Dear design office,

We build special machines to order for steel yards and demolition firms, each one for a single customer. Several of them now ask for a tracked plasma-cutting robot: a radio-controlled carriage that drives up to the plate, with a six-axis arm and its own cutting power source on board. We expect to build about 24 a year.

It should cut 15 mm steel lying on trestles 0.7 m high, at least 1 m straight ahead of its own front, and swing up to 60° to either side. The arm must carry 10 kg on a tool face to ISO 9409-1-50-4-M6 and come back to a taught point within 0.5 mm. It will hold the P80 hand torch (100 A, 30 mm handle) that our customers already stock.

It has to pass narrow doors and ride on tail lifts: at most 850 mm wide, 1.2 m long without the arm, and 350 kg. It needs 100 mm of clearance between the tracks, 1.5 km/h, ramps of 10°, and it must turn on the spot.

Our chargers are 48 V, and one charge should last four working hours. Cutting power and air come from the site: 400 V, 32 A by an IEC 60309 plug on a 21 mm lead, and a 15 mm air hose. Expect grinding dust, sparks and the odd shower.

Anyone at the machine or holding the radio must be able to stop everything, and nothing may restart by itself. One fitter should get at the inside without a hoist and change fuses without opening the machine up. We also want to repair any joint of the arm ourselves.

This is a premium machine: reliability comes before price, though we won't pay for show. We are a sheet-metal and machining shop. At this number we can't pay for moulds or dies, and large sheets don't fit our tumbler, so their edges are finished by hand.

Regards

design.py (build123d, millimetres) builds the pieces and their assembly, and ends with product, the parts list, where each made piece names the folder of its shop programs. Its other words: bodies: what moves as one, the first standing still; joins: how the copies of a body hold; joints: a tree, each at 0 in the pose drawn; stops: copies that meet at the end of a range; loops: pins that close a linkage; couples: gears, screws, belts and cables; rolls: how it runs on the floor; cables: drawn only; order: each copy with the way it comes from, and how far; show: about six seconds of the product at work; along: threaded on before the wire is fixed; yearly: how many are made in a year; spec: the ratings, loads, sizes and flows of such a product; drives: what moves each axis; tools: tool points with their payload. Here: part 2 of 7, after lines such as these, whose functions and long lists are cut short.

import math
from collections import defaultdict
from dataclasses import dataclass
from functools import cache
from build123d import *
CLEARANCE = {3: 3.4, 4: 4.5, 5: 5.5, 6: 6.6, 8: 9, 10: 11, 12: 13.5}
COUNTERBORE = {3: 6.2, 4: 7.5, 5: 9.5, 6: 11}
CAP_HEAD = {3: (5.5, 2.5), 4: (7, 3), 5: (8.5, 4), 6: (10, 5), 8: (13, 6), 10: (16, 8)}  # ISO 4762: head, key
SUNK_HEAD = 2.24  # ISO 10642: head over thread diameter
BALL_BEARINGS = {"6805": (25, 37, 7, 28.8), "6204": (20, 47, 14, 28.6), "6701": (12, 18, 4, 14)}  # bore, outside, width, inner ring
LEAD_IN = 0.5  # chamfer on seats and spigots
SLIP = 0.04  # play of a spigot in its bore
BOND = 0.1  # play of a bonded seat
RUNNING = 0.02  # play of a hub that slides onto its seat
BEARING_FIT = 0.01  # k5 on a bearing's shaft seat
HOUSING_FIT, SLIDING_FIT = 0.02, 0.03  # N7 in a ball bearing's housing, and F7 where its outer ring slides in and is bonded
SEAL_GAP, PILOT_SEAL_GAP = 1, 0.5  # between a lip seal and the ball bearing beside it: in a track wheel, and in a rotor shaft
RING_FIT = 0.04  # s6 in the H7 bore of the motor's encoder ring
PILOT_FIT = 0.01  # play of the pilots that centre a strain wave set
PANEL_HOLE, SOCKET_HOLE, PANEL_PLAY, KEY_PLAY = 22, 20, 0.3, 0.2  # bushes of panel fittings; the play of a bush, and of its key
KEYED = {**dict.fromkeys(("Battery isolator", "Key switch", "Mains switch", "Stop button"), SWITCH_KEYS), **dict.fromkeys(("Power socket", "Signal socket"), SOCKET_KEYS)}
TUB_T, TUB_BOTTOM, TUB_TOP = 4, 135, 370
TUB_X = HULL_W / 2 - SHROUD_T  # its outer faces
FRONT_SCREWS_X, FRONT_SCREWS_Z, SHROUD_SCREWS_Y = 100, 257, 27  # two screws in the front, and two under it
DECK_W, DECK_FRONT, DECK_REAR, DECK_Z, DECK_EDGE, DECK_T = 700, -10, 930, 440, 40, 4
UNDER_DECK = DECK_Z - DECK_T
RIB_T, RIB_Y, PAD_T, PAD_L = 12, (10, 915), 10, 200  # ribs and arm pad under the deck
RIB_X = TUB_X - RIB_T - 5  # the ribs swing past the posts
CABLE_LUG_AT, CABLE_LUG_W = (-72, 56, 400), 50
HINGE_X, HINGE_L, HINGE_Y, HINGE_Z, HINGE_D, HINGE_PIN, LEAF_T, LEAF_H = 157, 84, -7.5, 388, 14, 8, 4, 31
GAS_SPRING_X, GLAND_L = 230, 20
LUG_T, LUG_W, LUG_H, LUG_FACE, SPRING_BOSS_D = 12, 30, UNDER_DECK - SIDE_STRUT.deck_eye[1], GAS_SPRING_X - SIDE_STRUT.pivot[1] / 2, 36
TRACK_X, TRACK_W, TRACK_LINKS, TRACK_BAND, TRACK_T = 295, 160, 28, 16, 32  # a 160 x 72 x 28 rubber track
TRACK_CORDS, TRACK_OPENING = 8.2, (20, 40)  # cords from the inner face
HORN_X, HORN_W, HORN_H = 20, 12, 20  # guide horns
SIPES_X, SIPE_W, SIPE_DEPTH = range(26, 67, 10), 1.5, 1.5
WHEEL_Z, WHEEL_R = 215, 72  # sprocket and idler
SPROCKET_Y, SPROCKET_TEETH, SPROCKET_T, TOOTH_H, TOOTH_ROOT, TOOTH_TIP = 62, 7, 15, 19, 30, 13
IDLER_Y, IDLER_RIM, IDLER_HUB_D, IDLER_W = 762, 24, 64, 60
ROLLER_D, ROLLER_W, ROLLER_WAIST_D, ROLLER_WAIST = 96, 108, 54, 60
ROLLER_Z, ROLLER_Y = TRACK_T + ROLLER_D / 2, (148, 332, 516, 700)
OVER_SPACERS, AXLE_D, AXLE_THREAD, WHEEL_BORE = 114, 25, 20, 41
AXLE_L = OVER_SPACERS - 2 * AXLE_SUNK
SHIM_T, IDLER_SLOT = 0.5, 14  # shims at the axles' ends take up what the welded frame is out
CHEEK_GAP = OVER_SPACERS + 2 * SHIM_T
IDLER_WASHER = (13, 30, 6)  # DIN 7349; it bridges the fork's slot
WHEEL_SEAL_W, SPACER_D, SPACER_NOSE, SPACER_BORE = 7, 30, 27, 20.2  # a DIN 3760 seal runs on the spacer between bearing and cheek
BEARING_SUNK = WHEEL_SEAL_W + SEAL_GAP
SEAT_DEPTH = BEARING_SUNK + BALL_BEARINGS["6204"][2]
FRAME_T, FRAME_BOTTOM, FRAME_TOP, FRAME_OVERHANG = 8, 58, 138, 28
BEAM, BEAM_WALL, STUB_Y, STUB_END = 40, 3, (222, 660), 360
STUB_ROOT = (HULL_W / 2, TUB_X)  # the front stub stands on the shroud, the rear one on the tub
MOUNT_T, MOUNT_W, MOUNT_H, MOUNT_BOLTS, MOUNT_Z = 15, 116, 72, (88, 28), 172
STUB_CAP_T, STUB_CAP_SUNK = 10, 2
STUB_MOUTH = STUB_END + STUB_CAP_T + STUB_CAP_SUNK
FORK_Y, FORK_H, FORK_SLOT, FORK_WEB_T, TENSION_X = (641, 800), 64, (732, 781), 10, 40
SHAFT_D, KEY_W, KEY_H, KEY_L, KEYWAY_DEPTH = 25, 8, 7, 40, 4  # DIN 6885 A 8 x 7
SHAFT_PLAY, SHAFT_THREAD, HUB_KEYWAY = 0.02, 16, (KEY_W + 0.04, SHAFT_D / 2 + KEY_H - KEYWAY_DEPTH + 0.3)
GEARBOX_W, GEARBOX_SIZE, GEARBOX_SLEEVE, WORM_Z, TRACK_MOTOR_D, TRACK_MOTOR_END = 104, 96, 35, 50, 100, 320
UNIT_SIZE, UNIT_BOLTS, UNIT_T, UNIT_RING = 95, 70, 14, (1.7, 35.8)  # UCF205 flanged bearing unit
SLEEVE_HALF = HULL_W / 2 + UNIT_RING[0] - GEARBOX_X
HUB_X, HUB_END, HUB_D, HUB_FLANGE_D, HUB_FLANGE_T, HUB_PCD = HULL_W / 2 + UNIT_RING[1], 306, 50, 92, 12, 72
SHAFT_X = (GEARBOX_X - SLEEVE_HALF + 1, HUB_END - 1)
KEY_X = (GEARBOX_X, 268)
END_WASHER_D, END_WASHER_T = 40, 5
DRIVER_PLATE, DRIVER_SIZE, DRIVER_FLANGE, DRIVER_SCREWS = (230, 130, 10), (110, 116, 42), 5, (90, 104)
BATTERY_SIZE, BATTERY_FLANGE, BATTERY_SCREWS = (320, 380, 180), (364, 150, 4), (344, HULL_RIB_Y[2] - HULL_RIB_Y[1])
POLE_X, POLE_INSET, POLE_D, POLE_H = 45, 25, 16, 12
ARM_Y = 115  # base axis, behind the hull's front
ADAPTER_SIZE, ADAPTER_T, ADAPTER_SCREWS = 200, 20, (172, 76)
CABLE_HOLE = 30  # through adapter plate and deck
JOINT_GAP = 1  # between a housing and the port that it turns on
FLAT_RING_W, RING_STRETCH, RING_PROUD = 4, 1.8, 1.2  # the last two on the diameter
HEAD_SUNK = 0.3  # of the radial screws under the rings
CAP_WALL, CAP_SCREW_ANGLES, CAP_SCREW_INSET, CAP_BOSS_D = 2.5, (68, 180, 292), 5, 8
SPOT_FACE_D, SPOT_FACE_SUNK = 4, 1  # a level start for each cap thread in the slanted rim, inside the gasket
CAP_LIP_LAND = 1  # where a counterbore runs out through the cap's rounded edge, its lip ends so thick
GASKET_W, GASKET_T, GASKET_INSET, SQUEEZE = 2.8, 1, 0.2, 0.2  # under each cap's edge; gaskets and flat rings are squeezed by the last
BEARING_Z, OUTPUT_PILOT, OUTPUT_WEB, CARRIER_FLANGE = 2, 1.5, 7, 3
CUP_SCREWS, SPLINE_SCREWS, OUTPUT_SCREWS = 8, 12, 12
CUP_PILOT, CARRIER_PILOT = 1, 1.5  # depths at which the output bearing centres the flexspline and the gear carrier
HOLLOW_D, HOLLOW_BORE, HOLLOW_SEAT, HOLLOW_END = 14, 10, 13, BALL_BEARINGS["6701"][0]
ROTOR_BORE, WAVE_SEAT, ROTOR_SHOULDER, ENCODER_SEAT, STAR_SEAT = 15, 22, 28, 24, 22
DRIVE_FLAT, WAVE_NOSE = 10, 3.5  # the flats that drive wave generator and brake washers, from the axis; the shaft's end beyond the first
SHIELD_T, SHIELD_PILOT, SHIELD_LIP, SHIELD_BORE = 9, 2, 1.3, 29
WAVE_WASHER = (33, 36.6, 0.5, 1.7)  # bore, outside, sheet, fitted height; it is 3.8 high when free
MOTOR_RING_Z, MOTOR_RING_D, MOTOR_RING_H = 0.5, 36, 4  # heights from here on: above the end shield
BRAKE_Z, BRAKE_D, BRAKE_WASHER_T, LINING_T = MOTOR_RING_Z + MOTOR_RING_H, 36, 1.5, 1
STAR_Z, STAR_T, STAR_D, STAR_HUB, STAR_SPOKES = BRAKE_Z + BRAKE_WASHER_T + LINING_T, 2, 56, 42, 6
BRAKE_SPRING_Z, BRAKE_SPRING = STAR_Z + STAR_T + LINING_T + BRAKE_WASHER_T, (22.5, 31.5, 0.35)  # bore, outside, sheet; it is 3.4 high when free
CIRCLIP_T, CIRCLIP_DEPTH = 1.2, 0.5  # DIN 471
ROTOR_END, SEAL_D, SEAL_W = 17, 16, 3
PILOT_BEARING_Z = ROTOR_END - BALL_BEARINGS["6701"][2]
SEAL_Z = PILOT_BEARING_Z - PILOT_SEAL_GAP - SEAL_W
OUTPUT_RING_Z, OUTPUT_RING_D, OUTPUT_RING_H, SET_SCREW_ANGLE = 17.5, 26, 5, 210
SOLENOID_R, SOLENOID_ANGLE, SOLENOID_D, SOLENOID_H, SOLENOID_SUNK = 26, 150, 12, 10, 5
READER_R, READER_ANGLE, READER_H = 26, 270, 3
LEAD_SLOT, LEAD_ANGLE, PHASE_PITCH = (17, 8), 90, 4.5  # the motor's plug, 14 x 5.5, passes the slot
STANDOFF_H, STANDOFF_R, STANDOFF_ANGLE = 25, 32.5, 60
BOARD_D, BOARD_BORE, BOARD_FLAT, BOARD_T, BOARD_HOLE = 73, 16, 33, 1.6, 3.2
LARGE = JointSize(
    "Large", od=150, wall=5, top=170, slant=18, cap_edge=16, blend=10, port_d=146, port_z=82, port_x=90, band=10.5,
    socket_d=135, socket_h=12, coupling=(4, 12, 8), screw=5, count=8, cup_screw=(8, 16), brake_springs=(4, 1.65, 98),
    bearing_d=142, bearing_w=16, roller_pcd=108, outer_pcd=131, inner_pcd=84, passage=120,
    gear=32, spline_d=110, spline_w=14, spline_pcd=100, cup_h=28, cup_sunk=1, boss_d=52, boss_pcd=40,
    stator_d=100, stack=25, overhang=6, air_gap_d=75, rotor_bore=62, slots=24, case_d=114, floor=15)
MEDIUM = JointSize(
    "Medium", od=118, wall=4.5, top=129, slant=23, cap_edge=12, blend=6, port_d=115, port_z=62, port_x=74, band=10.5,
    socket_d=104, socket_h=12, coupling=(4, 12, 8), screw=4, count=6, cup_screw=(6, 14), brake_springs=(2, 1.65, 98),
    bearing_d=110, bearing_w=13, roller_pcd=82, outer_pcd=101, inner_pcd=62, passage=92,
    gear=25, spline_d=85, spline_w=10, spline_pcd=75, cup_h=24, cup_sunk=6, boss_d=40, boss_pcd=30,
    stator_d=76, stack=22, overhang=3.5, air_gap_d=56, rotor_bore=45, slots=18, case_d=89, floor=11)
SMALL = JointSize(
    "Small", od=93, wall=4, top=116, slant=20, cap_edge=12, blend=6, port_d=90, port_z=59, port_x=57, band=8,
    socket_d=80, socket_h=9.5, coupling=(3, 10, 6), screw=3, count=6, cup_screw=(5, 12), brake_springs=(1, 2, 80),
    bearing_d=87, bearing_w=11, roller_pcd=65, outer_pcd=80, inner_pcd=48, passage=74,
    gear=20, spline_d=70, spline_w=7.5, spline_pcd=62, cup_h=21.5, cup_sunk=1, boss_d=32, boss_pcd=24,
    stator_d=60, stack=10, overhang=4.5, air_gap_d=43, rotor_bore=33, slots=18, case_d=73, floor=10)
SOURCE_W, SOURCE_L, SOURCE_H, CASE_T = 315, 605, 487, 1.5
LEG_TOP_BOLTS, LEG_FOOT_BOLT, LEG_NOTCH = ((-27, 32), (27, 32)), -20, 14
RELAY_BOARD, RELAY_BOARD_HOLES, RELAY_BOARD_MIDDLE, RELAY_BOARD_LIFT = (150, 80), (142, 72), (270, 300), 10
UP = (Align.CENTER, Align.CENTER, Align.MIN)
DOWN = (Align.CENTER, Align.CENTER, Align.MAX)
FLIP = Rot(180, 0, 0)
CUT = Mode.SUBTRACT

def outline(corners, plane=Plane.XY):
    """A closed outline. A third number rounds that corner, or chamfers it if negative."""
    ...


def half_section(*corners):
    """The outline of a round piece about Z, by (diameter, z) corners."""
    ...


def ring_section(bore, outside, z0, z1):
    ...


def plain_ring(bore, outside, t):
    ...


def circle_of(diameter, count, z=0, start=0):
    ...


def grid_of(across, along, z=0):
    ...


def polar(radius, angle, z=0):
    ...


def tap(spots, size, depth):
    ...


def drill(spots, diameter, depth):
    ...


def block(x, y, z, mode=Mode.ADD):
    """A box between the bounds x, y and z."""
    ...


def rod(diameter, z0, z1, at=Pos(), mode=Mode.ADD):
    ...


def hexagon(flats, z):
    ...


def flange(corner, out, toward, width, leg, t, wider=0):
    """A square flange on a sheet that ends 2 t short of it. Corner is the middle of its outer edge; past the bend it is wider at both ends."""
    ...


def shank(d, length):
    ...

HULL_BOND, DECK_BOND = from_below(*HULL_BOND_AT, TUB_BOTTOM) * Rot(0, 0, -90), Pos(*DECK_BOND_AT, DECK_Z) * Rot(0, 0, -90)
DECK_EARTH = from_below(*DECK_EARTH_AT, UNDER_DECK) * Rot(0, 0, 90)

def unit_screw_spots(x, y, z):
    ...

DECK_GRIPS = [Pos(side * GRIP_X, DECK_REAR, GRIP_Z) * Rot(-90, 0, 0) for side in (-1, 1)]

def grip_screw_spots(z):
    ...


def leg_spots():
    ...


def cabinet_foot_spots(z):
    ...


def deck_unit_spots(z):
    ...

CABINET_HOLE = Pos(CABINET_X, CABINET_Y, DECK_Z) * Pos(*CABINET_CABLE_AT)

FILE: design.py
@cache
def make_deck():
    t, middle, length = DECK_T, (DECK_FRONT + DECK_REAR) / 2, DECK_REAR - DECK_FRONT
    with BuildPart() as deck:
        block((2 * t - DECK_W / 2, DECK_W / 2 - 2 * t), (DECK_FRONT + 2 * t, DECK_REAR - 2 * t), (UNDER_DECK, DECK_Z))
        for side in (-1, 1):
            flange((side * DECK_W / 2, middle, DECK_Z), (side, 0, 0), (0, 0, -1), length - 4 * t, DECK_EDGE, t, t - 0.5)
            flange((0, middle + side * length / 2, DECK_Z), (0, side, 0), (0, 0, -1), DECK_W - 4 * t, DECK_EDGE, t, 2 * t)
        drill([Pos(0, ARM_Y) * spot for spot in grid_of(*ADAPTER_SCREWS, DECK_Z)], CLEARANCE[10], t)
        drill([Pos(0, ARM_Y, DECK_Z), CABINET_HOLE], CABLE_HOLE, t)
        drill([grip * spot for grip in DECK_GRIPS for spot in grip_screw_spots(-t)], CLEARANCE[6], t)
        drill([spot * Pos(0, LEG_FOOT_BOLT) for spot in leg_spots()], CLEARANCE[8], t)
        drill(cabinet_foot_spots(DECK_Z), 4, t)
        drill([*deck_unit_spots(UNDER_DECK), DECK_EARTH, DECK_BOND], CLEARANCE[5], t)
    return deck.part


@cache
def make_deck_rib():
    with BuildPart() as rib:
        block(RIB_Y, (DECK_Z - DECK_EDGE, UNDER_DECK), (0, RIB_T))
    return rib.part


@cache
def make_arm_pad():
    with BuildPart() as pad:
        with BuildSketch():
            Rectangle(2 * RIB_X, PAD_L)
            Circle(CABLE_HOLE / 2, mode=CUT)
        extrude(amount=PAD_T)
        drill(grid_of(*ADAPTER_SCREWS, PAD_T), 10, PAD_T)
    return pad.part


@cache
def make_spring_lug():
    with BuildPart() as lug:
        extrude(outline([(-LUG_W / 2, -LUG_W / 2, 8), (LUG_W / 2, -LUG_W / 2, 8), (LUG_W / 2, LUG_H), (-LUG_W / 2, LUG_H)]), LUG_T)
        drill([Pos(0, 0, LUG_T)], 6, LUG_T)
    return lug.part


@cache
def make_spring_boss():
    length = LUG_FACE - TUB_X
    with BuildPart() as boss:
        rod(SPRING_BOSS_D, 0, length)
        tap([Pos(0, 0, length)], 6, 14)
    return boss.part


@cache
def make_cable_lug():
    """Holds the leads that cross the hinge."""
    half, top = CABLE_LUG_W / 2, UNDER_DECK - PAD_T - CABLE_LUG_AT[2]
    with BuildPart() as lug:
        extrude(outline([(-half, -half, 12), (half, -half, 12), (half, top), (-half, top)]), -DECK_T)
        drill([Pos()], CABLE_HOLE, DECK_T)
    return lug.part


def hinge_leaf(knuckles, plate_x, plate_y):
    """About the pin, which lies along Z."""
    with BuildPart() as leaf:
        block(plate_x, plate_y, (-HINGE_L / 2, HINGE_L / 2))
        rod(HINGE_D + 1, -HINGE_L, HINGE_L, mode=CUT)
        for z0, z1 in knuckles:
            rod(HINGE_D, z0, z1)
            block((0, plate_x[1]), plate_y, (z0, z1))
        rod(HINGE_PIN, -HINGE_L, HINGE_L, mode=CUT)
    return leaf.part


@cache
def make_lower_hinge_leaf():
    return hinge_leaf([(-HINGE_L / 2, -HINGE_L / 4), (HINGE_L / 4, HINGE_L / 2)], (0, LEAF_H), (-HINGE_Y - LEAF_T, -HINGE_Y))


@cache
def make_upper_hinge_leaf():
    face = DECK_FRONT + DECK_T - HINGE_Y
    return hinge_leaf([(0.2 - HINGE_L / 4, HINGE_L / 4 - 0.2)], (0, -LEAF_H - 8), (face, face + LEAF_T))


@cache
def make_hinge_pin():
    """Knurled under its head, where it bites into the outer knuckle."""
    end, plain, knurl = HINGE_L / 2, HINGE_PIN - 0.1, HINGE_PIN + 0.08
    with BuildPart() as pin:
        revolve(half_section((0, -end), (plain, -end, -0.8), (plain, end - 12), (knurl, end - 12), (knurl, end), (12, end), (12, end + 4, 1.5), (0, end + 4)), Axis.Z)
    return pin.part


def spring_eye(s, x, toward):
    rod(s.eye_t - 1, x + toward * 6, x + toward * s.body[0], Rot(0, 90, 0))
    rod(2 * s.pivot[0], -s.eye_t / 2, s.eye_t / 2, Pos(x, 0))
    rod(s.pivot[0] + 0.1, -s.eye_t, s.eye_t, Pos(x, 0), CUT)


@cache
def make_gas_spring_tube(s):
    """Along X from its eye."""
    start, end = s.body
    with BuildPart() as tube:
        spring_eye(s, 0, 1)
        rod(s.tube_d, start, end, Rot(0, 90, 0))
        rod(s.tube_d - 4, start + 10, end - GLAND_L, Rot(0, 90, 0), CUT)
        rod(s.rod_d + 0.1, end - GLAND_L, end, Rot(0, 90, 0), CUT)
    return tube.part


@cache
def make_gas_spring_rod(s):
    piston = s.body[1] - GLAND_L - (s.out - s.shut)
    with BuildPart() as plunger:
        spring_eye(s, s.shut, -1)
        rod(s.rod_d, piston, s.shut - s.body[0], Rot(0, 90, 0))
        rod(s.tube_d - 4.1, piston - 10, piston, Rot(0, 90, 0))
    return plunger.part


@cache
def make_shoulder_screw(s):
    d, length, thread, thread_l, head, high = s.pivot
    with BuildPart() as screw:
        revolve(half_section((0, length + high), (head, length + high, -0.5), (head, length), (d, length), (d, 0), (thread, 0), *shank(thread, thread_l)), Axis.Z)
        extrude(hexagon(d / 2, length + high), -0.6 * high, mode=CUT)
    return screw.part


# ---------------------------------------------------------------- tracks and their frames
def track_line(lift):
    """The loop round sprocket, end rollers and idler, so far outside the track's inner face. It starts at the sprocket's top."""
    wheels = [(SPROCKET_Y, WHEEL_Z, WHEEL_R), (ROLLER_Y[0], ROLLER_Z, ROLLER_D / 2), (ROLLER_Y[-1], ROLLER_Z, ROLLER_D / 2), (IDLER_Y, WHEEL_Z, WHEEL_R)]
    pairs = list(zip(wheels, wheels[1:] + wheels[:1]))
    leaves = [math.atan2(b[1] - a[1], b[0] - a[0]) - math.acos((a[2] - b[2]) / math.dist(a[:2], b[:2])) for a, b in pairs]
    on = lambda wheel, angle: (0, wheel[0] + (wheel[2] + lift) * math.cos(angle), wheel[1] + (wheel[2] + lift) * math.sin(angle))
    edges = []
    for (a, b), meets, angle in zip(pairs, leaves[-1:] + leaves, leaves):
        middle = meets + (angle - meets) % math.tau / 2
        edges += [Edge.make_three_point_arc(on(a, meets), on(a, middle), on(a, angle)), Edge.make_line(on(a, angle), on(b, angle))]
    return Wire(edges)


def track_links():
    """A frame at each sprocket opening: X across the track, Z outward, on the line of the cords."""
    cords = track_line(TRACK_CORDS)
    first = (WHEEL_R + TRACK_CORDS) * math.pi / 2 / cords.length
    along = [(first + k / TRACK_LINKS) % 1 for k in range(TRACK_LINKS)]
    return [Location(Plane(cords @ u, x_dir=(1, 0, 0), z_dir=(cords % u).cross(Vector(1, 0, 0)))) for u in along]


@cache
def make_rubber_track():
    half, root, top = TRACK_W / 2, TRACK_BAND - TRACK_CORDS - 6, TRACK_T - TRACK_CORDS
    with BuildPart(mode=Mode.PRIVATE) as tread:
        for side in (-1, 1):
            corners = [(side * 14, -6), (side * 14, 36), (side * 40, 32), (side * (half - 1), 12), (side * (half - 1), -20), (side * 40, -10)]
            crown = [(side * 17, 3), (side * 17, 27), (side * 38, 24), (side * (half - 6), 4), (side * (half - 6), -12), (side * 41, -2)]
            loft([outline(corners, Plane.XY.offset(root)), outline(crown, Plane.XY.offset(top))], ruled=True)
            with Locations(*[(side * x, 0, top) for x in SIPES_X]):
                Box(SIPE_W, TRACK_W, 2 * SIPE_DEPTH, mode=CUT)
    with BuildPart(mode=Mode.PRIVATE) as horn:
        base = 2 - TRACK_CORDS
        extrude(outline([(-15, base), (15, base), (5, -TRACK_CORDS - HORN_H), (-5, -TRACK_CORDS - HORN_H)], Plane.YZ), HORN_W / 2, both=True)
    links = track_links()
    with BuildPart() as track:
        extrude(Face(track_line(TRACK_BAND), [track_line(0)]), half, both=True)
        add([link * tread.part for link in links] + [link * Pos(side * HORN_X, 0) * horn.part for link in links for side in (-1, 1)])
        extrude(Face(track_line(TRACK_T)), TRACK_W, both=True, mode=Mode.INTERSECT)
        with Locations(*links):
            Box(*TRACK_OPENING, 2 * TRACK_BAND, mode=CUT)
    return track.part


@cache
def make_frame_plate():
    front, rear = ROLLER_Y[0] - FRAME_OVERHANG, ROLLER_Y[-1] + FRAME_OVERHANG
    with BuildPart() as plate:
        extrude(outline([(front, FRAME_BOTTOM, 10), (rear, FRAME_BOTTOM, 10), (rear, FRAME_TOP, 5), (front, FRAME_TOP, 5)]), FRAME_T)
        drill([Pos(y, ROLLER_Z, FRAME_T) for y in ROLLER_Y], CLEARANCE[12], FRAME_T)
    return plate.part


def square_tube(length):
    with BuildPart() as tube:
        with BuildSketch():
            RectangleRounded(BEAM, BEAM, 2 * BEAM_WALL)
            RectangleRounded(BEAM - 2 * BEAM_WALL, BEAM - 2 * BEAM_WALL, BEAM_WALL, mode=CUT)
        extrude(amount=length)
    return tube.part


@cache
def make_front_stub():
    return square_tube(STUB_MOUTH - STUB_ROOT[0] - MOUNT_T)


@cache
def make_rear_stub():
    return square_tube(STUB_MOUTH - STUB_ROOT[1] - MOUNT_T)


@cache
def make_frame_beam():
    return square_tube(STUB_Y[1] - STUB_Y[0] - BEAM)


@cache
def make_frame_mount():
    with BuildPart() as plate:
        with BuildSketch():
            RectangleRounded(MOUNT_W, MOUNT_H, 6)
        extrude(amount=MOUNT_T)
        drill(grid_of(*MOUNT_BOLTS, MOUNT_T), 10, MOUNT_T)
    return plate.part


@cache
def make_stub_cap():
    """Dressed to fit the stub's mouth, and welded sunk in it."""
    size = BEAM - 2 * BEAM_WALL - 0.1
    with BuildPart() as plate:
        with BuildSketch():
            RectangleRounded(size, size, BEAM_WALL)
        extrude(amount=STUB_CAP_T)
        drill([Pos(0, 0, STUB_CAP_T)], 10, STUB_CAP_T)
    return plate.part


@cache
def make_idler_fork():
    low = FRAME_TOP + BEAM
    with BuildPart() as cheek:
        extrude(outline([(FORK_Y[0], low), (FORK_Y[1], low, 14), (FORK_Y[1], low + FORK_H, 14), (FORK_Y[0], low + FORK_H, 4)]), FRAME_T)
        with BuildSketch():
            with Locations((sum(FORK_SLOT) / 2, WHEEL_Z)):
                SlotCenterToCenter(FORK_SLOT[1] - FORK_SLOT[0], IDLER_SLOT)
        extrude(amount=FRAME_T, mode=CUT)
    return cheek.part


@cache
def make_tension_plate():
    low = FRAME_TOP + BEAM
    with BuildPart() as plate:
        block((-CHEEK_GAP / 2, CHEEK_GAP / 2), (low, low + FORK_H - 6), (0, FORK_WEB_T))
        drill([Pos(side * TENSION_X, WHEEL_Z, FORK_WEB_T) for side in (-1, 1)], 10, FORK_WEB_T)
    return plate.part


def track_wheel(width, outside):
    """A wheel with a seat at each end for a 6204 bearing and the seal outside it."""
    seat = BALL_BEARINGS["6204"][1] - HOUSING_FIT
    half = [(seat, width / 2, -LEAD_IN), (seat, width / 2 - SEAT_DEPTH), (WHEEL_BORE, width / 2 - SEAT_DEPTH)]
    mirrored = lambda corners: [(d, -z, *edge) for d, z, *edge in corners[::-1]]
    with BuildPart() as wheel:
        revolve(half_section(*mirrored(outside), *outside, *half, *mirrored(half)), Axis.Z)
    return wheel.part


@cache
def make_road_roller():
    """Its waist clears the track's guide horns."""
    return track_wheel(ROLLER_W, [(ROLLER_WAIST_D, ROLLER_WAIST / 2), (ROLLER_D, ROLLER_WAIST / 2), (ROLLER_D, ROLLER_W / 2, -2)])


@cache
def make_idler():
    """Its rim runs between the guide horns."""
    return track_wheel(IDLER_W, [(2 * WHEEL_R, IDLER_RIM / 2, -2), (IDLER_HUB_D, IDLER_RIM / 2, 4), (IDLER_HUB_D, IDLER_W / 2, -1)])


def axle(width):
    seat, shoulder, end = BALL_BEARINGS["6204"][0] + BEARING_FIT, width / 2 - SEAT_DEPTH, AXLE_L / 2
    with BuildPart() as pin:
        revolve(half_section((0, -end), (seat, -end, -LEAD_IN), (seat, -shoulder), (AXLE_D, -shoulder), (AXLE_D, shoulder), (seat, shoulder), (seat, end, -LEAD_IN), (0, end)), Axis.Z)
    return pin.part


@cache
def make_roller_axle():
    with BuildPart() as pin:
        add(axle(ROLLER_W))
        tap([Pos(0, 0, AXLE_L / 2), Pos(0, 0, -AXLE_L / 2) * FLIP], 12, AXLE_THREAD)
    return pin.part


@cache
def make_idler_axle():
    """One bolt passes through it, so that the idler is slackened and clamped from outside."""
    with BuildPart() as pin:
        add(axle(IDLER_W))
        Hole(12.5 / 2)
    return pin.part


@cache
def make_slot_nut():
    """Its tongue rides in the inner fork's slot."""
    with BuildPart() as nut:
        Box(22, 22, 8, align=UP)
        Box(IDLER_SLOT - 0.3, 22, 6, align=DOWN)
        Hole(12 / 2)
    return nut.part


@cache
def make_idler_washer():
    return plain_ring(*IDLER_WASHER)


@cache
def make_axle_shim():
    return plain_ring(12.2, 26, SHIM_T)


@cache
def make_plain_washer():
    return plain_ring(10.5, 20, 2)


@cache
def make_wheel_seal():
    """Its sprung lip faces the bearing, and its dust lip the cheek."""
    outside, w = BALL_BEARINGS["6204"][1], WHEEL_SEAL_W
    lips = [(SPACER_D - 0.2, w), (SPACER_D + 2, w - 2), (SPACER_D - 0.4, 2), (SPACER_D + 2, 0.5), (SPACER_D + 6, 0.5), (SPACER_D + 6, w - 2)]
    with BuildPart() as seal:
        revolve(half_section((outside + 0.1, 0), (outside + 0.1, w), *lips, (outside - 4, w - 2), (outside - 4, 0)), Axis.Z)
    return seal.part


def spacer_length(width):
    return (OVER_SPACERS - width) / 2 + BEARING_SUNK


def bearing_spacer(width, stock=0):
    """Its nose bears on the inner ring alone; the seal's lips slide on over its cone, and run on its hardened and ground outside."""
    end, outside = spacer_length(width), SPACER_D + stock
    with BuildPart() as ring:
        revolve(half_section((SPACER_BORE, 0), (SPACER_NOSE, 0), (SPACER_NOSE, SEAL_GAP), (outside, SEAL_GAP), (outside, end - 2.5), (outside - 2, end), (SPACER_BORE, end)), Axis.Z)
    return ring.part


@cache
def make_roller_spacer():
    return bearing_spacer(ROLLER_W)


@cache
def make_idler_spacer():
    return bearing_spacer(IDLER_W)


@cache
def make_sprocket():
    with BuildPart() as wheel:
        with BuildSketch() as teeth:
            Circle(WHEEL_R)
            tooth = [(WHEEL_R - 4, -TOOTH_ROOT / 2), (WHEEL_R + TOOTH_H, -TOOTH_TIP / 2, 4), (WHEEL_R + TOOTH_H, TOOTH_TIP / 2, 4), (WHEEL_R - 4, TOOTH_ROOT / 2)]
            with PolarLocations(0, SPROCKET_TEETH, 270):
                add(outline(tooth))
            fillet(teeth.vertices().filter_by(lambda v: abs(math.hypot(v.X, v.Y) - WHEEL_R) < 0.01 and abs(v.Y) > 0.01), 5)
            Circle(HUB_D / 2 + 0.15, mode=CUT)
        extrude(amount=SPROCKET_T)
        drill(circle_of(HUB_PCD, 4, SPROCKET_T, 45), CLEARANCE[10], SPROCKET_T)
    return wheel.part


def keyway(z0, z1):
    width, reach = HUB_KEYWAY
    block((0, reach), (-width / 2, width / 2), (z0, z1), CUT)


@cache
def make_sprocket_hub():
    face = TRACK_X - SPROCKET_T / 2
    with BuildPart() as hub:
        outside = [(HUB_D, HUB_X, -1), (HUB_D, face - HUB_FLANGE_T), (HUB_FLANGE_D, face - HUB_FLANGE_T, -1), (HUB_FLANGE_D, face), (HUB_D, face), (HUB_D, HUB_END, -1)]
        revolve(Pos(0, 0, -HUB_X) * half_section((SHAFT_D, HUB_X, -LEAD_IN), *outside, (SHAFT_D, HUB_END, -LEAD_IN)), Axis.Z)
        drill(circle_of(HUB_PCD, 4, face - HUB_X, 45), 10, HUB_FLANGE_T)
        keyway(0, HUB_END - HUB_X)
    return hub.part


def key_seat(x):
    """On the sprocket shaft: the floor of the keyway that lies so far from the hull's middle."""
    return Location(Plane((SHAFT_D / 2 - KEYWAY_DEPTH, 0, x - SHAFT_X[0]), x_dir=(0, 0, 1), z_dir=(1, 0, 0)))


@cache
def make_sprocket_shaft():
    d, length = SHAFT_D - SHAFT_PLAY, SHAFT_X[1] - SHAFT_X[0]
    with BuildPart() as shaft:
        revolve(half_section((0, 0), (d, 0, -1), (d, length, -1), (0, length)), Axis.Z)
        for x in KEY_X:
            with BuildSketch(Plane(key_seat(x))):
                SlotOverall(KEY_L, KEY_W)
            extrude(amount=KEYWAY_DEPTH, mode=CUT)
        tap([Pos(0, 0, length), FLIP], 8, SHAFT_THREAD)
    return shaft.part


@cache
def make_shaft_key():
    with BuildPart() as key:
        with BuildSketch():
            SlotOverall(KEY_L, KEY_W)
        extrude(amount=KEY_H)
    return key.part


@cache
def make_end_washer():
    with BuildPart() as washer:
        revolve(ring_section(CLEARANCE[8], END_WASHER_D, 0, END_WASHER_T), Axis.Z)
    return washer.part


def gearbox_bolt_spots():
    return [face * spot for face in (Rot(0, 90, 0), Rot(0, -90, 0)) for spot in grid_of(UNIT_BOLTS, UNIT_BOLTS, GEARBOX_W / 2)]


@cache
def make_track_gearmotor():
    """Worm reducer about X, with motor and brake reaching rearward over it."""
    half, rearward = GEARBOX_SIZE / 2, Pos(0, 0, WORM_Z) * Rot(-90, 0, 0)
    with BuildPart() as unit:
        extrude(outline([(-half, -half, 8), (half, -half, 8), (half, WORM_Z + 36, 14), (-half, WORM_Z + 36, 14)], Plane.YZ), GEARBOX_W / 2, both=True)
        rod(70, half, half + 22, rearward)
        rod(TRACK_MOTOR_D, half + 22, TRACK_MOTOR_END - 60, rearward)
        rod(TRACK_MOTOR_D - 14, TRACK_MOTOR_END - 60, TRACK_MOTOR_END, rearward)
        block((-20, 20), (190, 240), (WORM_Z, WORM_Z + TRACK_MOTOR_D / 2 + 16))  # terminal box
        rod(GEARBOX_SLEEVE + 0.1, -GEARBOX_W, GEARBOX_W, Rot(0, 90, 0), CUT)
        rod(80.1, -15.05, 15.05, Rot(0, 90, 0), CUT)
        drill(gearbox_bolt_spots(), 10, 18)
    return unit.part


@cache
def make_gearmotor_output():
    with BuildPart() as sleeve:
        rod(GEARBOX_SLEEVE, -SLEEVE_HALF, SLEEVE_HALF)
        rod(80, -15, 15)  # worm wheel
        rod(SHAFT_D, -SLEEVE_HALF, SLEEVE_HALF, mode=CUT)
        keyway(-SLEEVE_HALF, SLEEVE_HALF)
    return sleeve.part


@cache
def make_bearing_unit_housing():
    with BuildPart() as casting:
        with BuildSketch():
            RectangleRounded(UNIT_SIZE, UNIT_SIZE, (UNIT_SIZE - UNIT_BOLTS) / 2)
        extrude(amount=UNIT_T)
        revolve(half_section((0, UNIT_T), (67, UNIT_T), (62, 27), (0, 27)), Axis.Z)
        revolve(half_section((0, 0), (44, 0), (44, 7.5), (33.8, 7.5), (33.8, 12), (38.1, 12), (38.1, 20), (33.8, 20), (33.8, 27), (0, 27)), Axis.Z, mode=CUT)
        drill(grid_of(UNIT_BOLTS, UNIT_BOLTS, UNIT_T), 12, UNIT_T)
    return casting.part


@cache
def make_bearing_unit_ring():
    with BuildPart() as ring:
        revolve(ring_section(SHAFT_D, 33.7, *UNIT_RING), Axis.Z)
        revolve(ring_section(SHAFT_D, 38, 12.05, 19.95), Axis.Z)  # the row of balls
    return ring.part


# ---------------------------------------------------------------- electrics in the hull
@cache
def make_driver_plate():
    width, height, t = DRIVER_PLATE
    with BuildPart() as plate:
        with BuildSketch():
            RectangleRounded(width, height, 5)
        extrude(amount=t)
        drill([Pos(side * FRONT_SCREWS_X, 0, t) for side in (-1, 1)], 8, t)
        drill(grid_of(*DRIVER_SCREWS, t), 4, t)
    return plate.part


@cache
def make_track_driver():
    width, height, depth = DRIVER_SIZE
    with BuildPart() as driver:
        Box(width, height, DRIVER_FLANGE, align=UP)
        Box(width, height - 26, depth, align=UP)
        with Locations((0, 0, depth)):
            with GridLocations(10, 0, 9, 1):
                Box(5, height, 24, mode=CUT)
        drill(grid_of(*DRIVER_SCREWS, DRIVER_FLANGE), CLEARANCE[4], DRIVER_FLANGE)
    return driver.part


def cased_unit(width, length, height):
    """A bought unit that stands on two M5 threads, with its terminals under its cover."""
    with BuildPart() as unit:
        with BuildSketch():
            RectangleRounded(width, length, 4)
        extrude(amount=height)
        drill(unit_screw_spots(0, 0, 0), 5, 10)
    return unit.part


@cache
def make_contactor():
    return cased_unit(56, 60, 72)


@cache
def make_main_fuse():
    return cased_unit(32, 84, 40)


@cache
def make_branch_fuses():
    return cased_unit(100, 70, 40)


@cache
def make_control_converter():
    return cased_unit(70, 74, 32)


@cache
def make_radio_receiver():
    return cased_unit(60, 88, 28)


@cache
def make_battery():
    width, length, height = BATTERY_SIZE
    with BuildPart() as pack:
        with BuildSketch():
            RectangleRounded(width, length, 10)
        extrude(amount=height)
        for side in (-1, 1):
            rod(POLE_D, height, height + POLE_H, Pos(side * POLE_X, length / 2 - POLE_INSET))
        Box(*BATTERY_FLANGE, align=UP)
        drill(grid_of(*BATTERY_SCREWS, BATTERY_FLANGE[2]), CLEARANCE[6], BATTERY_FLANGE[2])
    return pack.part


@cache
def make_pole_boot():
    with BuildPart() as boot:
        revolve(half_section((POLE_D - 0.4, 0), (POLE_D + 10, 0), (POLE_D + 6, POLE_H + 3, 2), (7, POLE_H + 3), (7, POLE_H), (POLE_D - 0.4, POLE_H)), Axis.Z)
    return boot.part

@cache
def make_stop_relay_board():
    with BuildPart() as board:
        Box(*RELAY_BOARD, BOARD_T, align=UP)
        drill(grid_of(*RELAY_BOARD_HOLES, BOARD_T), BOARD_HOLE, BOARD_T)
    return board.part


def panel_part(hole, reach, *front):
    """A round fitting whose threaded bush passes a panel; z = 0 is the panel's outer face."""
    with BuildPart() as fitting:
        revolve(half_section((0, -reach), (hole, -reach), (hole, 0), *front), Axis.Z)
    return fitting.part


def with_keys(name, part, t):
    """Its keys end just short of the back of a panel so thick, where the nut seats."""
    width, reach, angles = KEYED[name]
    with BuildPart() as fitting:
        add(part)
        with Locations(*[polar(reach, angle) for angle in angles]):
            Box(width, width, t - KEY_PLAY, align=(Align.MAX, Align.CENTER, Align.MAX))
    return fitting.part


@cache
def make_panel_nut(d):
    with BuildPart() as nut:
        extrude(hexagon(d + 5, 0), -4)
        Hole(d / 2)
    return nut.part


@cache
def make_stop_button():
    return with_keys("Stop button", panel_part(PANEL_HOLE, 44, (30, 0), (30, 10), (20, 10), (20, 18), (40, 18), (40, 32, 6), (0, 32)), CASE_T)


@cache
def make_battery_isolator():
    with BuildPart() as switch:
        add(with_keys("Battery isolator", panel_part(PANEL_HOLE, 44, (44, 0), (44, 12, 3), (0, 12)), TUB_T))
        extrude(outline([(-20, 12), (20, 12), (18, 28, 4), (-18, 28, 4)], Plane.XZ), 5, both=True)
    return switch.part


@cache
def make_key_switch():
    return with_keys("Key switch", panel_part(PANEL_HOLE, 44, (30, 0), (30, 12, 2), (10, 12), (10, 30), (0, 30)), TUB_T)


@cache
def make_charging_socket():
    return panel_part(PANEL_HOLE, 30, (30, 0), (30, 14, 2), (0, 14))


# ---------------------------------------------------------------- joint housings and caps
def coupling_spots(s, diameter):
    """The radial screws round a port whose face is z = 0, each with its Z pointing outward."""
    count = s.coupling[2]
    return [spot * Rot(0, 90, 0) for spot in circle_of(diameter, count, -s.band / 2 - 0.2, 180 / count)]


def coupling_heads(s):
    return coupling_spots(s, s.band_d - 2 * HEAD_SUNK)


def machine_port(s, port):
    """The socket for a spigot, the recess for the two rings, and the countersunk holes under them."""
    size = s.coupling[0]
    socket = half_section((0, -s.socket_h), (s.socket_d, -s.socket_h), (s.socket_d, -LEAD_IN), (s.socket_d + 2 * LEAD_IN, 0), (0, 0))
    with BuildPart(mode=Mode.PRIVATE) as cutter:
        revolve(socket, Axis.Z)
        revolve(ring_section(s.band_d, s.band_d + 24, -s.band, 0), Axis.Z)
    with BuildPart(mode=Mode.PRIVATE) as sink:
        head, hole = SUNK_HEAD * size, CLEARANCE[size]
        revolve(half_section((0, 2), (head + 4, 2), (hole, (hole - head) / 2), (hole, -6), (0, -6)), Axis.Z)
    add(port * cutter.part, mode=CUT)
    add([port * spot * sink.part for spot in coupling_heads(s)], mode=CUT)


def tap_spigot(s):
    size, length, _ = s.coupling
    tap(coupling_spots(s, s.spigot_d), size, length - 3)


def cap_screw_spots(s, above):
    """The three screws of a cap, so far above the slanted rim."""
    spots = [polar(s.od / 2 - CAP_SCREW_INSET, angle) for angle in CAP_SCREW_ANGLES]
    return [spot * Pos(0, 0, s.rim_z + spot.position.X * s.rise + above) for spot in spots]


@cache
def housing_skin(s):
    """The outer form of a housing, longer at its three ends than the finished piece."""
    with BuildPart() as skin:
        rod(s.od, -20, s.top + 20, Rot(0, 0, 180))
        rod(s.port_d, -s.port_x, 20, s.port)
        fillet(skin.edges().filter_by(GeomType.BSPLINE), s.blend)
    return skin.part


@cache
def housing_room(s, floor):
    """The cored room above a floor: barrel and port window, less the three bosses for the cap's screws."""
    window_d = s.socket_d - 5
    with BuildPart() as room:
        rod(window_d, -s.port_x, 30, s.port)
        block((-s.od, s.port_x - s.socket_h - 2), (-s.od, s.od), (-20, floor), CUT)
        rod(s.od - 2 * s.wall, floor, s.top + 30, Rot(0, 0, 150))
        for spot in cap_screw_spots(s, 0):
            rod(CAP_BOSS_D + (s.wall - 4) * 4, -14, 40, spot, CUT)
    return room.part


def finish_housing(s, face_z):
    """The three faces, the port, and the cap's threads on their spot faces."""
    split(bisect_by=s.rim, keep=Keep.BOTTOM)
    split(bisect_by=Plane.XY.offset(face_z), keep=Keep.TOP)
    split(bisect_by=Plane(s.port), keep=Keep.BOTTOM)
    machine_port(s, s.port)
    drill(cap_screw_spots(s, SPOT_FACE_SUNK), SPOT_FACE_D, 2 * SPOT_FACE_SUNK)
    tap(cap_screw_spots(s, 0), 3, 8)


def bearing_screw_spots(s, z):
    return [spot * FLIP for spot in circle_of(s.outer_pcd, s.count, z, 180 / s.count)]


@cache
def housing(s):
    with BuildPart() as casting:
        add(housing_skin(s))
        add(housing_room(s, s.ledge_top), mode=CUT)
        seat = [(s.seat_d + 2 * LEAD_IN, JOINT_GAP), (s.seat_d, JOINT_GAP + LEAD_IN), (s.seat_d, s.ledge_z), (s.passage, s.ledge_z), (s.passage, s.ledge_top)]
        revolve(half_section((0, JOINT_GAP), *seat, (0, s.ledge_top)), Axis.Z, mode=CUT)  # bearing seat and ledge
        drill(bearing_screw_spots(s, s.ledge_z), s.screw, s.ledge_top - s.ledge_z)
        finish_housing(s, JOINT_GAP)
    return casting.part


def make_large_housing():
    return housing(LARGE)


def make_medium_housing():
    return housing(MEDIUM)


def make_small_housing():
    return housing(SMALL)


def output_screw_spots(s):
    return [spot * FLIP for spot in circle_of(s.inner_pcd, OUTPUT_SCREWS, -OUTPUT_PILOT - OUTPUT_WEB)]


@cache
def make_elbow_housing():
    """The forearm's half of the elbow: its floor is the third joint's output flange."""
    s, web = MEDIUM, OUTPUT_PILOT + OUTPUT_WEB
    with BuildPart() as casting:
        add(housing_skin(s))
        add(housing_room(s, web + 1.5), mode=CUT)
        finish_housing(s, 0)
        revolve(ring_section(s.band_d, s.band_d + 24, 0, FLAT_RING_W), Axis.Z, mode=CUT)
        rod(s.roller_pcd - 8, 0, OUTPUT_PILOT, mode=CUT)
        rod(HOLLOW_SEAT, 0, web + 2, mode=CUT)
        with Locations(*circle_of(s.inner_pcd, OUTPUT_SCREWS, web + 2)):
            CounterBoreHole(CLEARANCE[s.screw] / 2, COUNTERBORE[s.screw] / 2 + 0.75, 2, depth=web + 2)
    return casting.part


def rim_oval(s, inset):
    """Four arcs that follow the slanted rim, so far inside its edge."""
    b = s.od / 2
    a = b / math.cos(math.radians(s.slant))
    spread = (a - b) * (a + b + math.hypot(a, b)) / 2
    end_centre, side_centre = Vector(spread / a, 0), Vector(0, -spread / b)
    x, y, _ = end_centre + (end_centre - side_centre).normalized() * (a - inset - end_centre.X)
    with BuildSketch() as oval:
        with BuildLine():
            for side in (-1, 1):
                ThreePointArc((side * x, -y), (side * (a - inset), 0), (side * x, y))
                ThreePointArc((-x, side * y), (0, side * (b - inset)), (x, side * y))
        make_face()
    return oval.sketch


@cache
def cap_gasket(s):
    with BuildPart() as gasket:
        extrude(rim_oval(s, GASKET_INSET) - rim_oval(s, GASKET_INSET + GASKET_W), GASKET_T, dir=(0, 0, 1))
    return gasket.part


def make_large_cap_gasket():
    return cap_gasket(LARGE)


def make_medium_cap_gasket():
    return cap_gasket(MEDIUM)


def make_small_cap_gasket():
    return cap_gasket(SMALL)


@cache
def cap(s):
    lip = s.od - 2 * s.wall - 2
    land_inset = CAP_SCREW_INSET - COUNTERBORE[3] / 2 - CAP_LIP_LAND
    land_z = s.top - s.cap_edge + math.sqrt(s.cap_edge ** 2 - (s.cap_edge - land_inset) ** 2)
    with BuildPart(mode=Mode.PRIVATE) as form:
        revolve(half_section((0, 0), (s.od, 0), (s.od, s.top, s.cap_edge), (0, s.top)), Axis.Z)
    with BuildPart() as shell:
        revolve(ring_section(lip - 2.4, lip, 0, s.top - 1), Axis.Z)  # lip that locates it in the housing
        split(bisect_by=s.rim.offset(-2), keep=Keep.TOP)
        split(bisect_by=s.rim.offset(1), keep=Keep.BOTTOM)
        for spot in cap_screw_spots(s, 0):
            rod(CAP_BOSS_D + (s.wall - 4) * 4 + 2.5, -12, 12, spot, CUT)
        with BuildPart() as dome:
            inside = s.od - 2 * CAP_WALL
            revolve(half_section((0, 0), (inside, 0), (inside, s.top - CAP_WALL, s.cap_edge - CAP_WALL), (0, s.top - CAP_WALL)), Axis.Z)
            split(bisect_by=s.rim.offset(2), keep=Keep.TOP)
            rod(lip - 2.4, 0, s.top - s.cap_edge / 2)  # the lip's bore ends under the rounded edge, which keeps its full wall
            for spot in cap_screw_spots(s, 0):
                rod(COUNTERBORE[3] + 2.2, -20, s.top, spot, CUT)
            room = dome.part
            add(form.part, mode=Mode.REPLACE)
            add(room, mode=CUT)
            split(bisect_by=s.rim, keep=Keep.TOP)
        rebate = rim_oval(s, -2) - rim_oval(s, GASKET_INSET + GASKET_W + 0.1)
        extrude(s.rim * rebate, GASKET_T - SQUEEZE, dir=s.rim.z_dir, mode=CUT)
        for spot in cap_screw_spots(s, 0):
            head = cap_screw_length(s, spot) - 6
            rod(CLEARANCE[3], -5, head, spot, CUT)
            rod(COUNTERBORE[3], head, s.top, spot, CUT)
        with BuildSketch(*[Plane(polar(s.od / 2 - CAP_SCREW_INSET, angle, land_z + s.cap_edge / 2) * Rot(0, 90, 0)) for angle in CAP_SCREW_ANGLES]):
            SlotOverall(s.cap_edge, COUNTERBORE[3])
        extrude(amount=CAP_SCREW_INSET, mode=CUT)
    return shell.part


def cap_screw_length(s, spot):
    """The longest stock screw whose head stays under the cap's crown."""
    return max(length for length in (10, 12, 16, 20, 25, 30, 35, 40, 45, 50) if spot.position.Z + length - 6 <= s.top - 0.7 * s.cap_edge)


def make_large_cap():
    return cap(LARGE)


def make_medium_cap():
    return cap(MEDIUM)


def make_small_cap():
    return cap(SMALL)


@cache
def make_flat_ring(s):
    with BuildPart() as ring:
        revolve(ring_section(s.band_d - RING_STRETCH, s.port_d + RING_PROUD, -FLAT_RING_W, JOINT_GAP + SQUEEZE), Axis.Z)
    return ring.part


@cache
def make_link_ring(s):
    """The flat ring of a port that takes a tube."""
    with BuildPart() as ring:
        revolve(ring_section(s.band_d - RING_STRETCH, s.port_d + RING_PROUD, -FLAT_RING_W, 0), Axis.Z)
    return ring.part


@cache
def make_wear_ring(s):
    with BuildPart() as ring:
        revolve(ring_section(s.band_d, s.port_d, -s.band, -FLAT_RING_W), Axis.Z)
    return ring.part


# ---------------------------------------------------------------- inside a joint
def roller_track(s, play):
    middle, half = BEARING_Z + s.bearing_w / 2, 0.25 * s.bearing_w
    return [(s.roller_pcd + play, middle - half), (s.roller_pcd + 2 * half + play, middle), (s.roller_pcd + play, middle + half)]


@cache
def make_output_bearing_outer_ring(s):
    with BuildPart() as ring:
        ends = [(s.roller_pcd + 0.1, s.bearing_top), (s.bearing_d, s.bearing_top, -LEAD_IN), (s.bearing_d, BEARING_Z, -LEAD_IN), (s.roller_pcd + 0.1, BEARING_Z)]
        revolve(half_section(*roller_track(s, 0.1), *ends), Axis.Z)
        rod(s.carrier_pilot_d, s.bearing_top - CARRIER_PILOT - 0.2, s.bearing_top, mode=CUT)
        with Locations(*bearing_screw_spots(s, BEARING_Z)):
            CounterBoreHole(CLEARANCE[s.screw] / 2, COUNTERBORE[s.screw] / 2, s.screw)
    return ring.part


def cup_screw_spots(s, z):
    return circle_of(s.boss_pcd, CUP_SCREWS, z, 180 / CUP_SCREWS)


@cache
def make_output_bearing_inner_ring(s):
    pilot, bore = s.roller_pcd - 8 - SLIP, HOLLOW_D + 1
    with BuildPart() as ring:
        below = [(bore, -OUTPUT_PILOT), (pilot, -OUTPUT_PILOT, -0.3), (pilot, BEARING_Z), (s.roller_pcd, BEARING_Z)]
        above = [(s.roller_pcd, s.bearing_top), (s.boss_d + PILOT_FIT, s.bearing_top), (s.boss_d + PILOT_FIT, s.cup_z), (bore, s.cup_z)]
        revolve(half_section(*below, *roller_track(s, 0), *above), Axis.Z)
        rod(s.cup_d + 2, s.cup_z + CUP_PILOT, s.bearing_top + 1, mode=CUT)
        drill(cup_screw_spots(s, s.cup_z), s.cup_screw[0], s.cup_thread)
        drill([spot * Pos(0, 0, -OUTPUT_WEB) for spot in output_screw_spots(s)], s.screw, 2.4 * s.screw)
    return ring.part


@cache
def make_flexspline(s):
    d, t, boss = s.cup_d, s.gear / 40, s.cup_z + s.screw + 2
    with BuildPart() as cup:
        outside = [(HOLLOW_D + 2, s.cup_z), (s.boss_d, s.cup_z), (s.boss_d, s.cup_z + 2.5), (d - 0.2, s.cup_z + 2.5, 3), (d - 0.2, s.case_z)]
        inside = [(d - 0.2 - 2 * t, s.case_z), (d - 0.2 - 2 * t, s.cup_z + 2.5 + t, 3 - t), (s.boss_d, s.cup_z + 2.5 + t), (s.boss_d, boss), (HOLLOW_D + 2, boss)]
        revolve(half_section(*outside, *inside), Axis.Z)
        drill(cup_screw_spots(s, boss), CLEARANCE[s.cup_screw[0]], s.screw + 2)
    return cup.part


@cache
def make_circular_spline(s):
    with BuildPart() as ring:
        revolve(half_section((s.cup_d, s.spline_z), (s.spline_d, s.spline_z, -0.3), (s.spline_d, s.case_z, -0.3), (s.cup_d, s.case_z)), Axis.Z)
        drill(circle_of(s.spline_pcd, SPLINE_SCREWS, s.case_z), CLEARANCE[s.screw], s.spline_w)
    return ring.part


@cache
def make_wave_generator(s):
    d, race = s.cup_d - 0.4 - s.gear / 20, 0.82 * s.cup_d
    with BuildPart() as plug:
        revolve(half_section((WAVE_SEAT, s.spline_z, -0.3), (d, s.spline_z, -LEAD_IN), (d, s.case_z), (WAVE_SEAT, s.case_z, -0.3)), Axis.Z)
        block((DRIVE_FLAT + RUNNING, WAVE_SEAT / 2 + 1), (-5, 5), (s.spline_z, s.case_z))
        revolve(ring_section(race - s.gear / 7, race + s.gear / 7, s.case_z - 2, s.case_z), Axis.Z, mode=CUT)
    return plug.part


def spline_screw_length(s):
    return {5: 40, 4: 25, 3: 25}[s.screw]


def spline_screw_z(s):
    return s.case_z + 1.6 * s.screw - spline_screw_length(s)


@cache
def gear_carrier(s):
    """Its spigot enters the output bearing, and holds the circular spline in line with it."""
    body, bore, top = s.passage - 0.6, s.cup_d + 2, s.spline_z + 3
    pilot, nose = s.carrier_pilot_d - PILOT_FIT, s.bearing_top - CARRIER_PILOT
    with BuildPart() as carrier:
        spigot = [(s.roller_pcd + 4, nose), (pilot, nose, -0.3), (pilot, s.bearing_top)]
        outside = [*spigot, (s.bearing_d - SLIP, s.bearing_top), (s.bearing_d - SLIP, s.ledge_z, -LEAD_IN), (body, s.ledge_z), (body, top, -0.3)]
        inside = [(s.spline_d, top, -0.3), (s.spline_d, s.spline_z), (bore, s.spline_z), (bore, s.bearing_top + 1), (s.roller_pcd + 4, s.bearing_top + 1)]
        revolve(half_section(*outside, *inside), Axis.Z)
        drill(bearing_screw_spots(s, s.bearing_top), CLEARANCE[s.screw], CARRIER_FLANGE)
        with Locations(*[spot * FLIP for spot in circle_of(s.spline_pcd, SPLINE_SCREWS, s.bearing_top)]):
            CounterBoreHole(CLEARANCE[s.screw] / 2, COUNTERBORE[s.screw] / 2, spline_screw_z(s) - s.bearing_top, depth=s.spline_z - s.bearing_top)
    return carrier.part


def make_large_gear_carrier():
    return gear_carrier(LARGE)


def make_medium_gear_carrier():
    return gear_carrier(MEDIUM)


def make_small_gear_carrier():
    return gear_carrier(SMALL)


def shield_screw_spots(s, z):
    return circle_of(s.shield_pcd, 3, z)


@cache
def motor_case(s):
    """Sits on the circular spline, and holds the stator and the front bearing."""
    seat, collar, top, floor = BALL_BEARINGS["6805"][1] - HOUSING_FIT, s.passage - 0.6, s.shield_z + SHIELD_PILOT, s.case_z + s.floor
    with BuildPart() as case:
        outside = [(collar, s.case_z - 3), (collar, s.case_z + 4), (s.case_d, s.case_z + 4), (s.case_d, top, -LEAD_IN)]
        pocket = [(s.stator_d + BOND, top, -LEAD_IN), (s.stator_d + BOND, s.stack_z), (s.stator_d - 2, s.stack_z), (s.stator_d - 2, floor), (seat, floor, -LEAD_IN), (seat, s.front_bearing_z), (seat - 3, s.front_bearing_z)]
        below = [(seat - 3, s.case_z + 1), (s.cup_d + 2, s.case_z + 1), (s.cup_d + 2, s.case_z), (s.spline_d, s.case_z), (s.spline_d, s.case_z - 3, -0.3)]
        revolve(half_section(*outside, *pocket, *below), Axis.Z)
        tap([spot * FLIP for spot in circle_of(s.spline_pcd, SPLINE_SCREWS, s.case_z)], s.screw, 1.6 * s.screw + 1)
        tap(shield_screw_spots(s, top), 3, 6.5)
    return case.part


def make_large_motor_case():
    return motor_case(LARGE)


def make_medium_motor_case():
    return motor_case(MEDIUM)


def make_small_motor_case():
    return motor_case(SMALL)


def lead_slot_spot(s):
    return polar(s.lead_r, LEAD_ANGLE, s.shield_top) * Rot(0, 0, -90)


@cache
def end_shield(s):
    """Holds the rear bearing, the brake solenoid, the motor encoder's reader and the board."""
    seat, lip = BALL_BEARINGS["6805"][1] + SLIDING_FIT, s.shield_top - SHIELD_LIP
    pilot, rim = s.stator_d + BOND - SLIP, s.shield_z + SHIELD_PILOT
    with BuildPart() as shield:
        outside = [(pilot, s.shield_z, -LEAD_IN), (pilot, rim), (s.case_d, rim), (s.case_d, s.shield_top, -LEAD_IN)]
        revolve(half_section(*outside, (SHIELD_BORE, s.shield_top), (SHIELD_BORE, lip), (seat, lip), (seat, s.shield_z, -LEAD_IN)), Axis.Z)
        drill(shield_screw_spots(s, s.shield_top), CLEARANCE[3], SHIELD_T - SHIELD_PILOT)
        drill([*circle_of(2 * STANDOFF_R, 3, s.shield_top, STANDOFF_ANGLE), polar(READER_R, READER_ANGLE, s.shield_top)], 3, SHIELD_T)
        with Locations(polar(SOLENOID_R, SOLENOID_ANGLE, s.shield_top)):
            CounterBoreHole(3 / 2, (SOLENOID_D + 0.1) / 2, SOLENOID_SUNK, depth=SHIELD_T)
        with BuildSketch(Plane(lead_slot_spot(s))):
            SlotOverall(*LEAD_SLOT)
        extrude(amount=-SHIELD_T, mode=CUT)
    return shield.part


def make_large_end_shield():
    return end_shield(LARGE)


def make_medium_end_shield():
    return end_shield(MEDIUM)


def make_small_end_shield():
    return end_shield(SMALL)


def wave_ring(bore, outside, t, high):
    turns = [math.radians(10 * k) for k in range(36)]
    rim = lambda d: Edge.make_spline([(d / 2 * math.cos(a), d / 2 * math.sin(a), (high - t) / 2 * (1 + math.cos(3 * a))) for a in turns], periodic=True)
    with BuildPart() as washer:
        extrude(Face.make_surface_from_curves(rim(bore), rim(outside)), t, dir=(0, 0, 1))
    return washer.part


@cache
def make_wave_washer():
    """Lies on the rear bearing's outer ring, and preloads the rotor's two bearings while that ring's bond sets."""
    return wave_ring(*WAVE_WASHER)


@cache
def make_lead_bush():
    length, width = LEAD_SLOT
    with BuildPart() as bush:
        for more, z0, z1, mode in ((0.2, -SHIELD_T, 0, Mode.ADD), (2, 0, 1, Mode.ADD), (-4, -SHIELD_T, 1, CUT)):
            with BuildSketch(Plane.XY.offset(z0)):
                SlotOverall(length + more, width + more)
            extrude(amount=z1 - z0, mode=mode)
    return bush.part


@cache
def make_stator(s):
    with BuildPart() as stator:
        revolve(ring_section(s.air_gap_d + 2.6, s.stator_d - 4, s.stack_z - s.overhang, s.stack_z + s.stack + s.overhang), Axis.Z)
        for z in (s.stack_z - s.overhang, s.stack_z + s.stack + s.overhang):
            with Locations(*circle_of(2 * s.lead_r, s.slots, z, 90 / s.slots + LEAD_ANGLE)):
                Box(s.stator_d / 4, 1, 1.5 * s.overhang, mode=CUT)  # between the coils
        revolve(ring_section(s.air_gap_d, s.stator_d, s.stack_z, s.stack_z + s.stack), Axis.Z)
    return stator.part


@cache
def make_rotor(s):
    with BuildPart() as rotor:
        revolve(ring_section(s.rotor_bore, s.air_gap_d - 1.2, s.stack_z - 2, s.stack_z + s.stack + 2), Axis.Z)
    return rotor.part


def circlip_groove(seat, z0, z1):
    revolve(ring_section(seat - 2 * CIRCLIP_DEPTH, seat, z0, z1), Axis.Z, mode=CUT)


@cache
def rotor_shaft_blank(s):
    seat, wave, hub, star = BALL_BEARINGS["6805"][0] + BEARING_FIT, WAVE_SEAT - RUNNING, s.rotor_bore - BOND / 2, STAR_SEAT - SLIP
    nose, groove = s.spline_z - WAVE_NOSE, s.shield_top + s.brake_clip_z
    ring, pocket = ENCODER_SEAT + RING_FIT, BALL_BEARINGS["6701"][1] - BEARING_FIT
    with BuildPart() as shaft:
        front = [(ROTOR_BORE, nose), (wave, nose, -LEAD_IN), (wave, s.case_z), (seat, s.case_z, -LEAD_IN), (seat, s.case_z + s.floor), (ROTOR_SHOULDER, s.case_z + s.floor)]
        middle = [(ROTOR_SHOULDER, s.stack_z - 4), (s.rotor_bore + 4, s.stack_z - 4), (s.rotor_bore + 4, s.stack_z - 2), (hub, s.stack_z - 2), (hub, s.stack_z + s.stack + 2, -LEAD_IN), (ROTOR_SHOULDER, s.stack_z + s.stack + 2)]
        rear = [(ROTOR_SHOULDER, s.rear_bearing_z), (seat, s.rear_bearing_z)]
        end = [(seat, MOTOR_RING_Z), (ring, MOTOR_RING_Z), (ring, BRAKE_Z, -0.2), (star, BRAKE_Z), (star, ROTOR_END, -0.3)]
        mouth = [(pocket, ROTOR_END, -0.3), (pocket, PILOT_BEARING_Z), (SEAL_D, PILOT_BEARING_Z), (SEAL_D, SEAL_Z), (ROTOR_BORE, SEAL_Z)]
        revolve(half_section(*front, *middle, *rear, *[(d, s.shield_top + z, *edge) for d, z, *edge in end + mouth]), Axis.Z)
        circlip_groove(WAVE_SEAT, s.spline_z - CIRCLIP_T, s.spline_z + 0.1)
        circlip_groove(STAR_SEAT, groove - 0.1, groove + CIRCLIP_T)
    return shaft.part


@cache
def rotor_shaft(s):
    with BuildPart() as shaft:
        add(rotor_shaft_blank(s))
        for ends in ((s.spline_z - WAVE_NOSE, s.case_z), (s.shield_top + BRAKE_Z, s.shield_top + ROTOR_END)):
            block((DRIVE_FLAT, WAVE_SEAT), (-WAVE_SEAT, WAVE_SEAT), ends, CUT)
    return shaft.part


def make_large_rotor_shaft():
    return rotor_shaft(LARGE)


def make_medium_rotor_shaft():
    return rotor_shaft(MEDIUM)


def make_small_rotor_shaft():
    return rotor_shaft(SMALL)


@cache
def output_flange(s):
    """Its spigot enters the port of the neighbouring link."""
    spigot, dish, web = s.spigot_d, s.inner_pcd + CAP_HEAD[s.screw][0] + 2.5, -OUTPUT_PILOT - OUTPUT_WEB
    with BuildPart() as disc:
        inside = [(s.roller_pcd - 8, 0, -0.3), (s.roller_pcd - 8, -OUTPUT_PILOT), (HOLLOW_SEAT, -OUTPUT_PILOT, -0.3), (HOLLOW_SEAT, web), (dish, web), (dish, -s.socket_h)]
        revolve(half_section((spigot, -s.socket_h, -LEAD_IN), (spigot, 0), *inside), Axis.Z)
        drill(output_screw_spots(s), CLEARANCE[s.screw], OUTPUT_WEB)
        tap_spigot(s)
    return disc.part


def make_large_output_flange():
    return output_flange(LARGE)


def make_small_output_flange():
    return output_flange(SMALL)


@cache
def hollow_shaft(s):
    """Turns with the output and guards the cables. Its end runs in a lip seal and a ball bearing in the rotor, and carries the output encoder's ring."""
    foot, journal = -OUTPUT_PILOT - OUTPUT_WEB, HOLLOW_END - PILOT_FIT
    step, end = s.shield_top + SEAL_Z - 1, s.shield_top + OUTPUT_RING_Z + OUTPUT_RING_H
    with BuildPart() as tube:
        low = [(HOLLOW_BORE, foot), (HOLLOW_SEAT - BOND / 2, foot, -0.3), (HOLLOW_SEAT - BOND / 2, -OUTPUT_PILOT), (HOLLOW_D, -OUTPUT_PILOT)]
        high = [(HOLLOW_D, step), (journal, step), (journal, end, -0.3), (HOLLOW_BORE, end)]
        revolve(half_section(*low, *high), Axis.Z)
    return tube.part


def make_large_hollow_shaft():
    return hollow_shaft(LARGE)


def make_medium_hollow_shaft():
    return hollow_shaft(MEDIUM)


def make_small_hollow_shaft():
    return hollow_shaft(SMALL)


@cache
def make_star_wheel():
    """The brake's pin rises between its spokes; it slips between its two linings until the joint stands."""
    with BuildPart() as star:
        with BuildSketch():
            Circle(STAR_HUB / 2)
            with PolarLocations(STAR_D / 2 - 6, STAR_SPOKES):
                RectangleRounded(12, 7, 1.5)
            Circle(STAR_SEAT / 2, mode=CUT)
        extrude(amount=STAR_T)
    return star.part


@cache
def make_brake_washer():
    """Backs a lining, and is driven by the shaft's flat."""
    with BuildPart() as washer:
        with BuildSketch():
            Circle(BRAKE_D / 2)
            Circle(STAR_SEAT / 2 + 0.05, mode=CUT)
            with Locations((DRIVE_FLAT + 0.05, 0)):
                Rectangle(2, 12, align=(Align.MIN, Align.CENTER))
        extrude(amount=BRAKE_WASHER_T)
    return washer.part


@cache
def make_brake_lining():
    return plain_ring(STAR_SEAT + 0.2, BRAKE_D, LINING_T)


@cache
def make_brake_spring(s):
    return wave_ring(*BRAKE_SPRING, s.brake_springs[1])


@cache
def make_gear_circlip():
    groove = WAVE_SEAT - 2 * CIRCLIP_DEPTH
    with BuildPart() as clip:
        revolve(ring_section(groove, groove + 5.2, 0, CIRCLIP_T), Axis.Z)
        block((groove / 2 + 0.5, groove / 2 + 4), (-5, 5), (0, CIRCLIP_T))
        block((0, groove), (-1, 1), (0, CIRCLIP_T), CUT)
    return clip.part
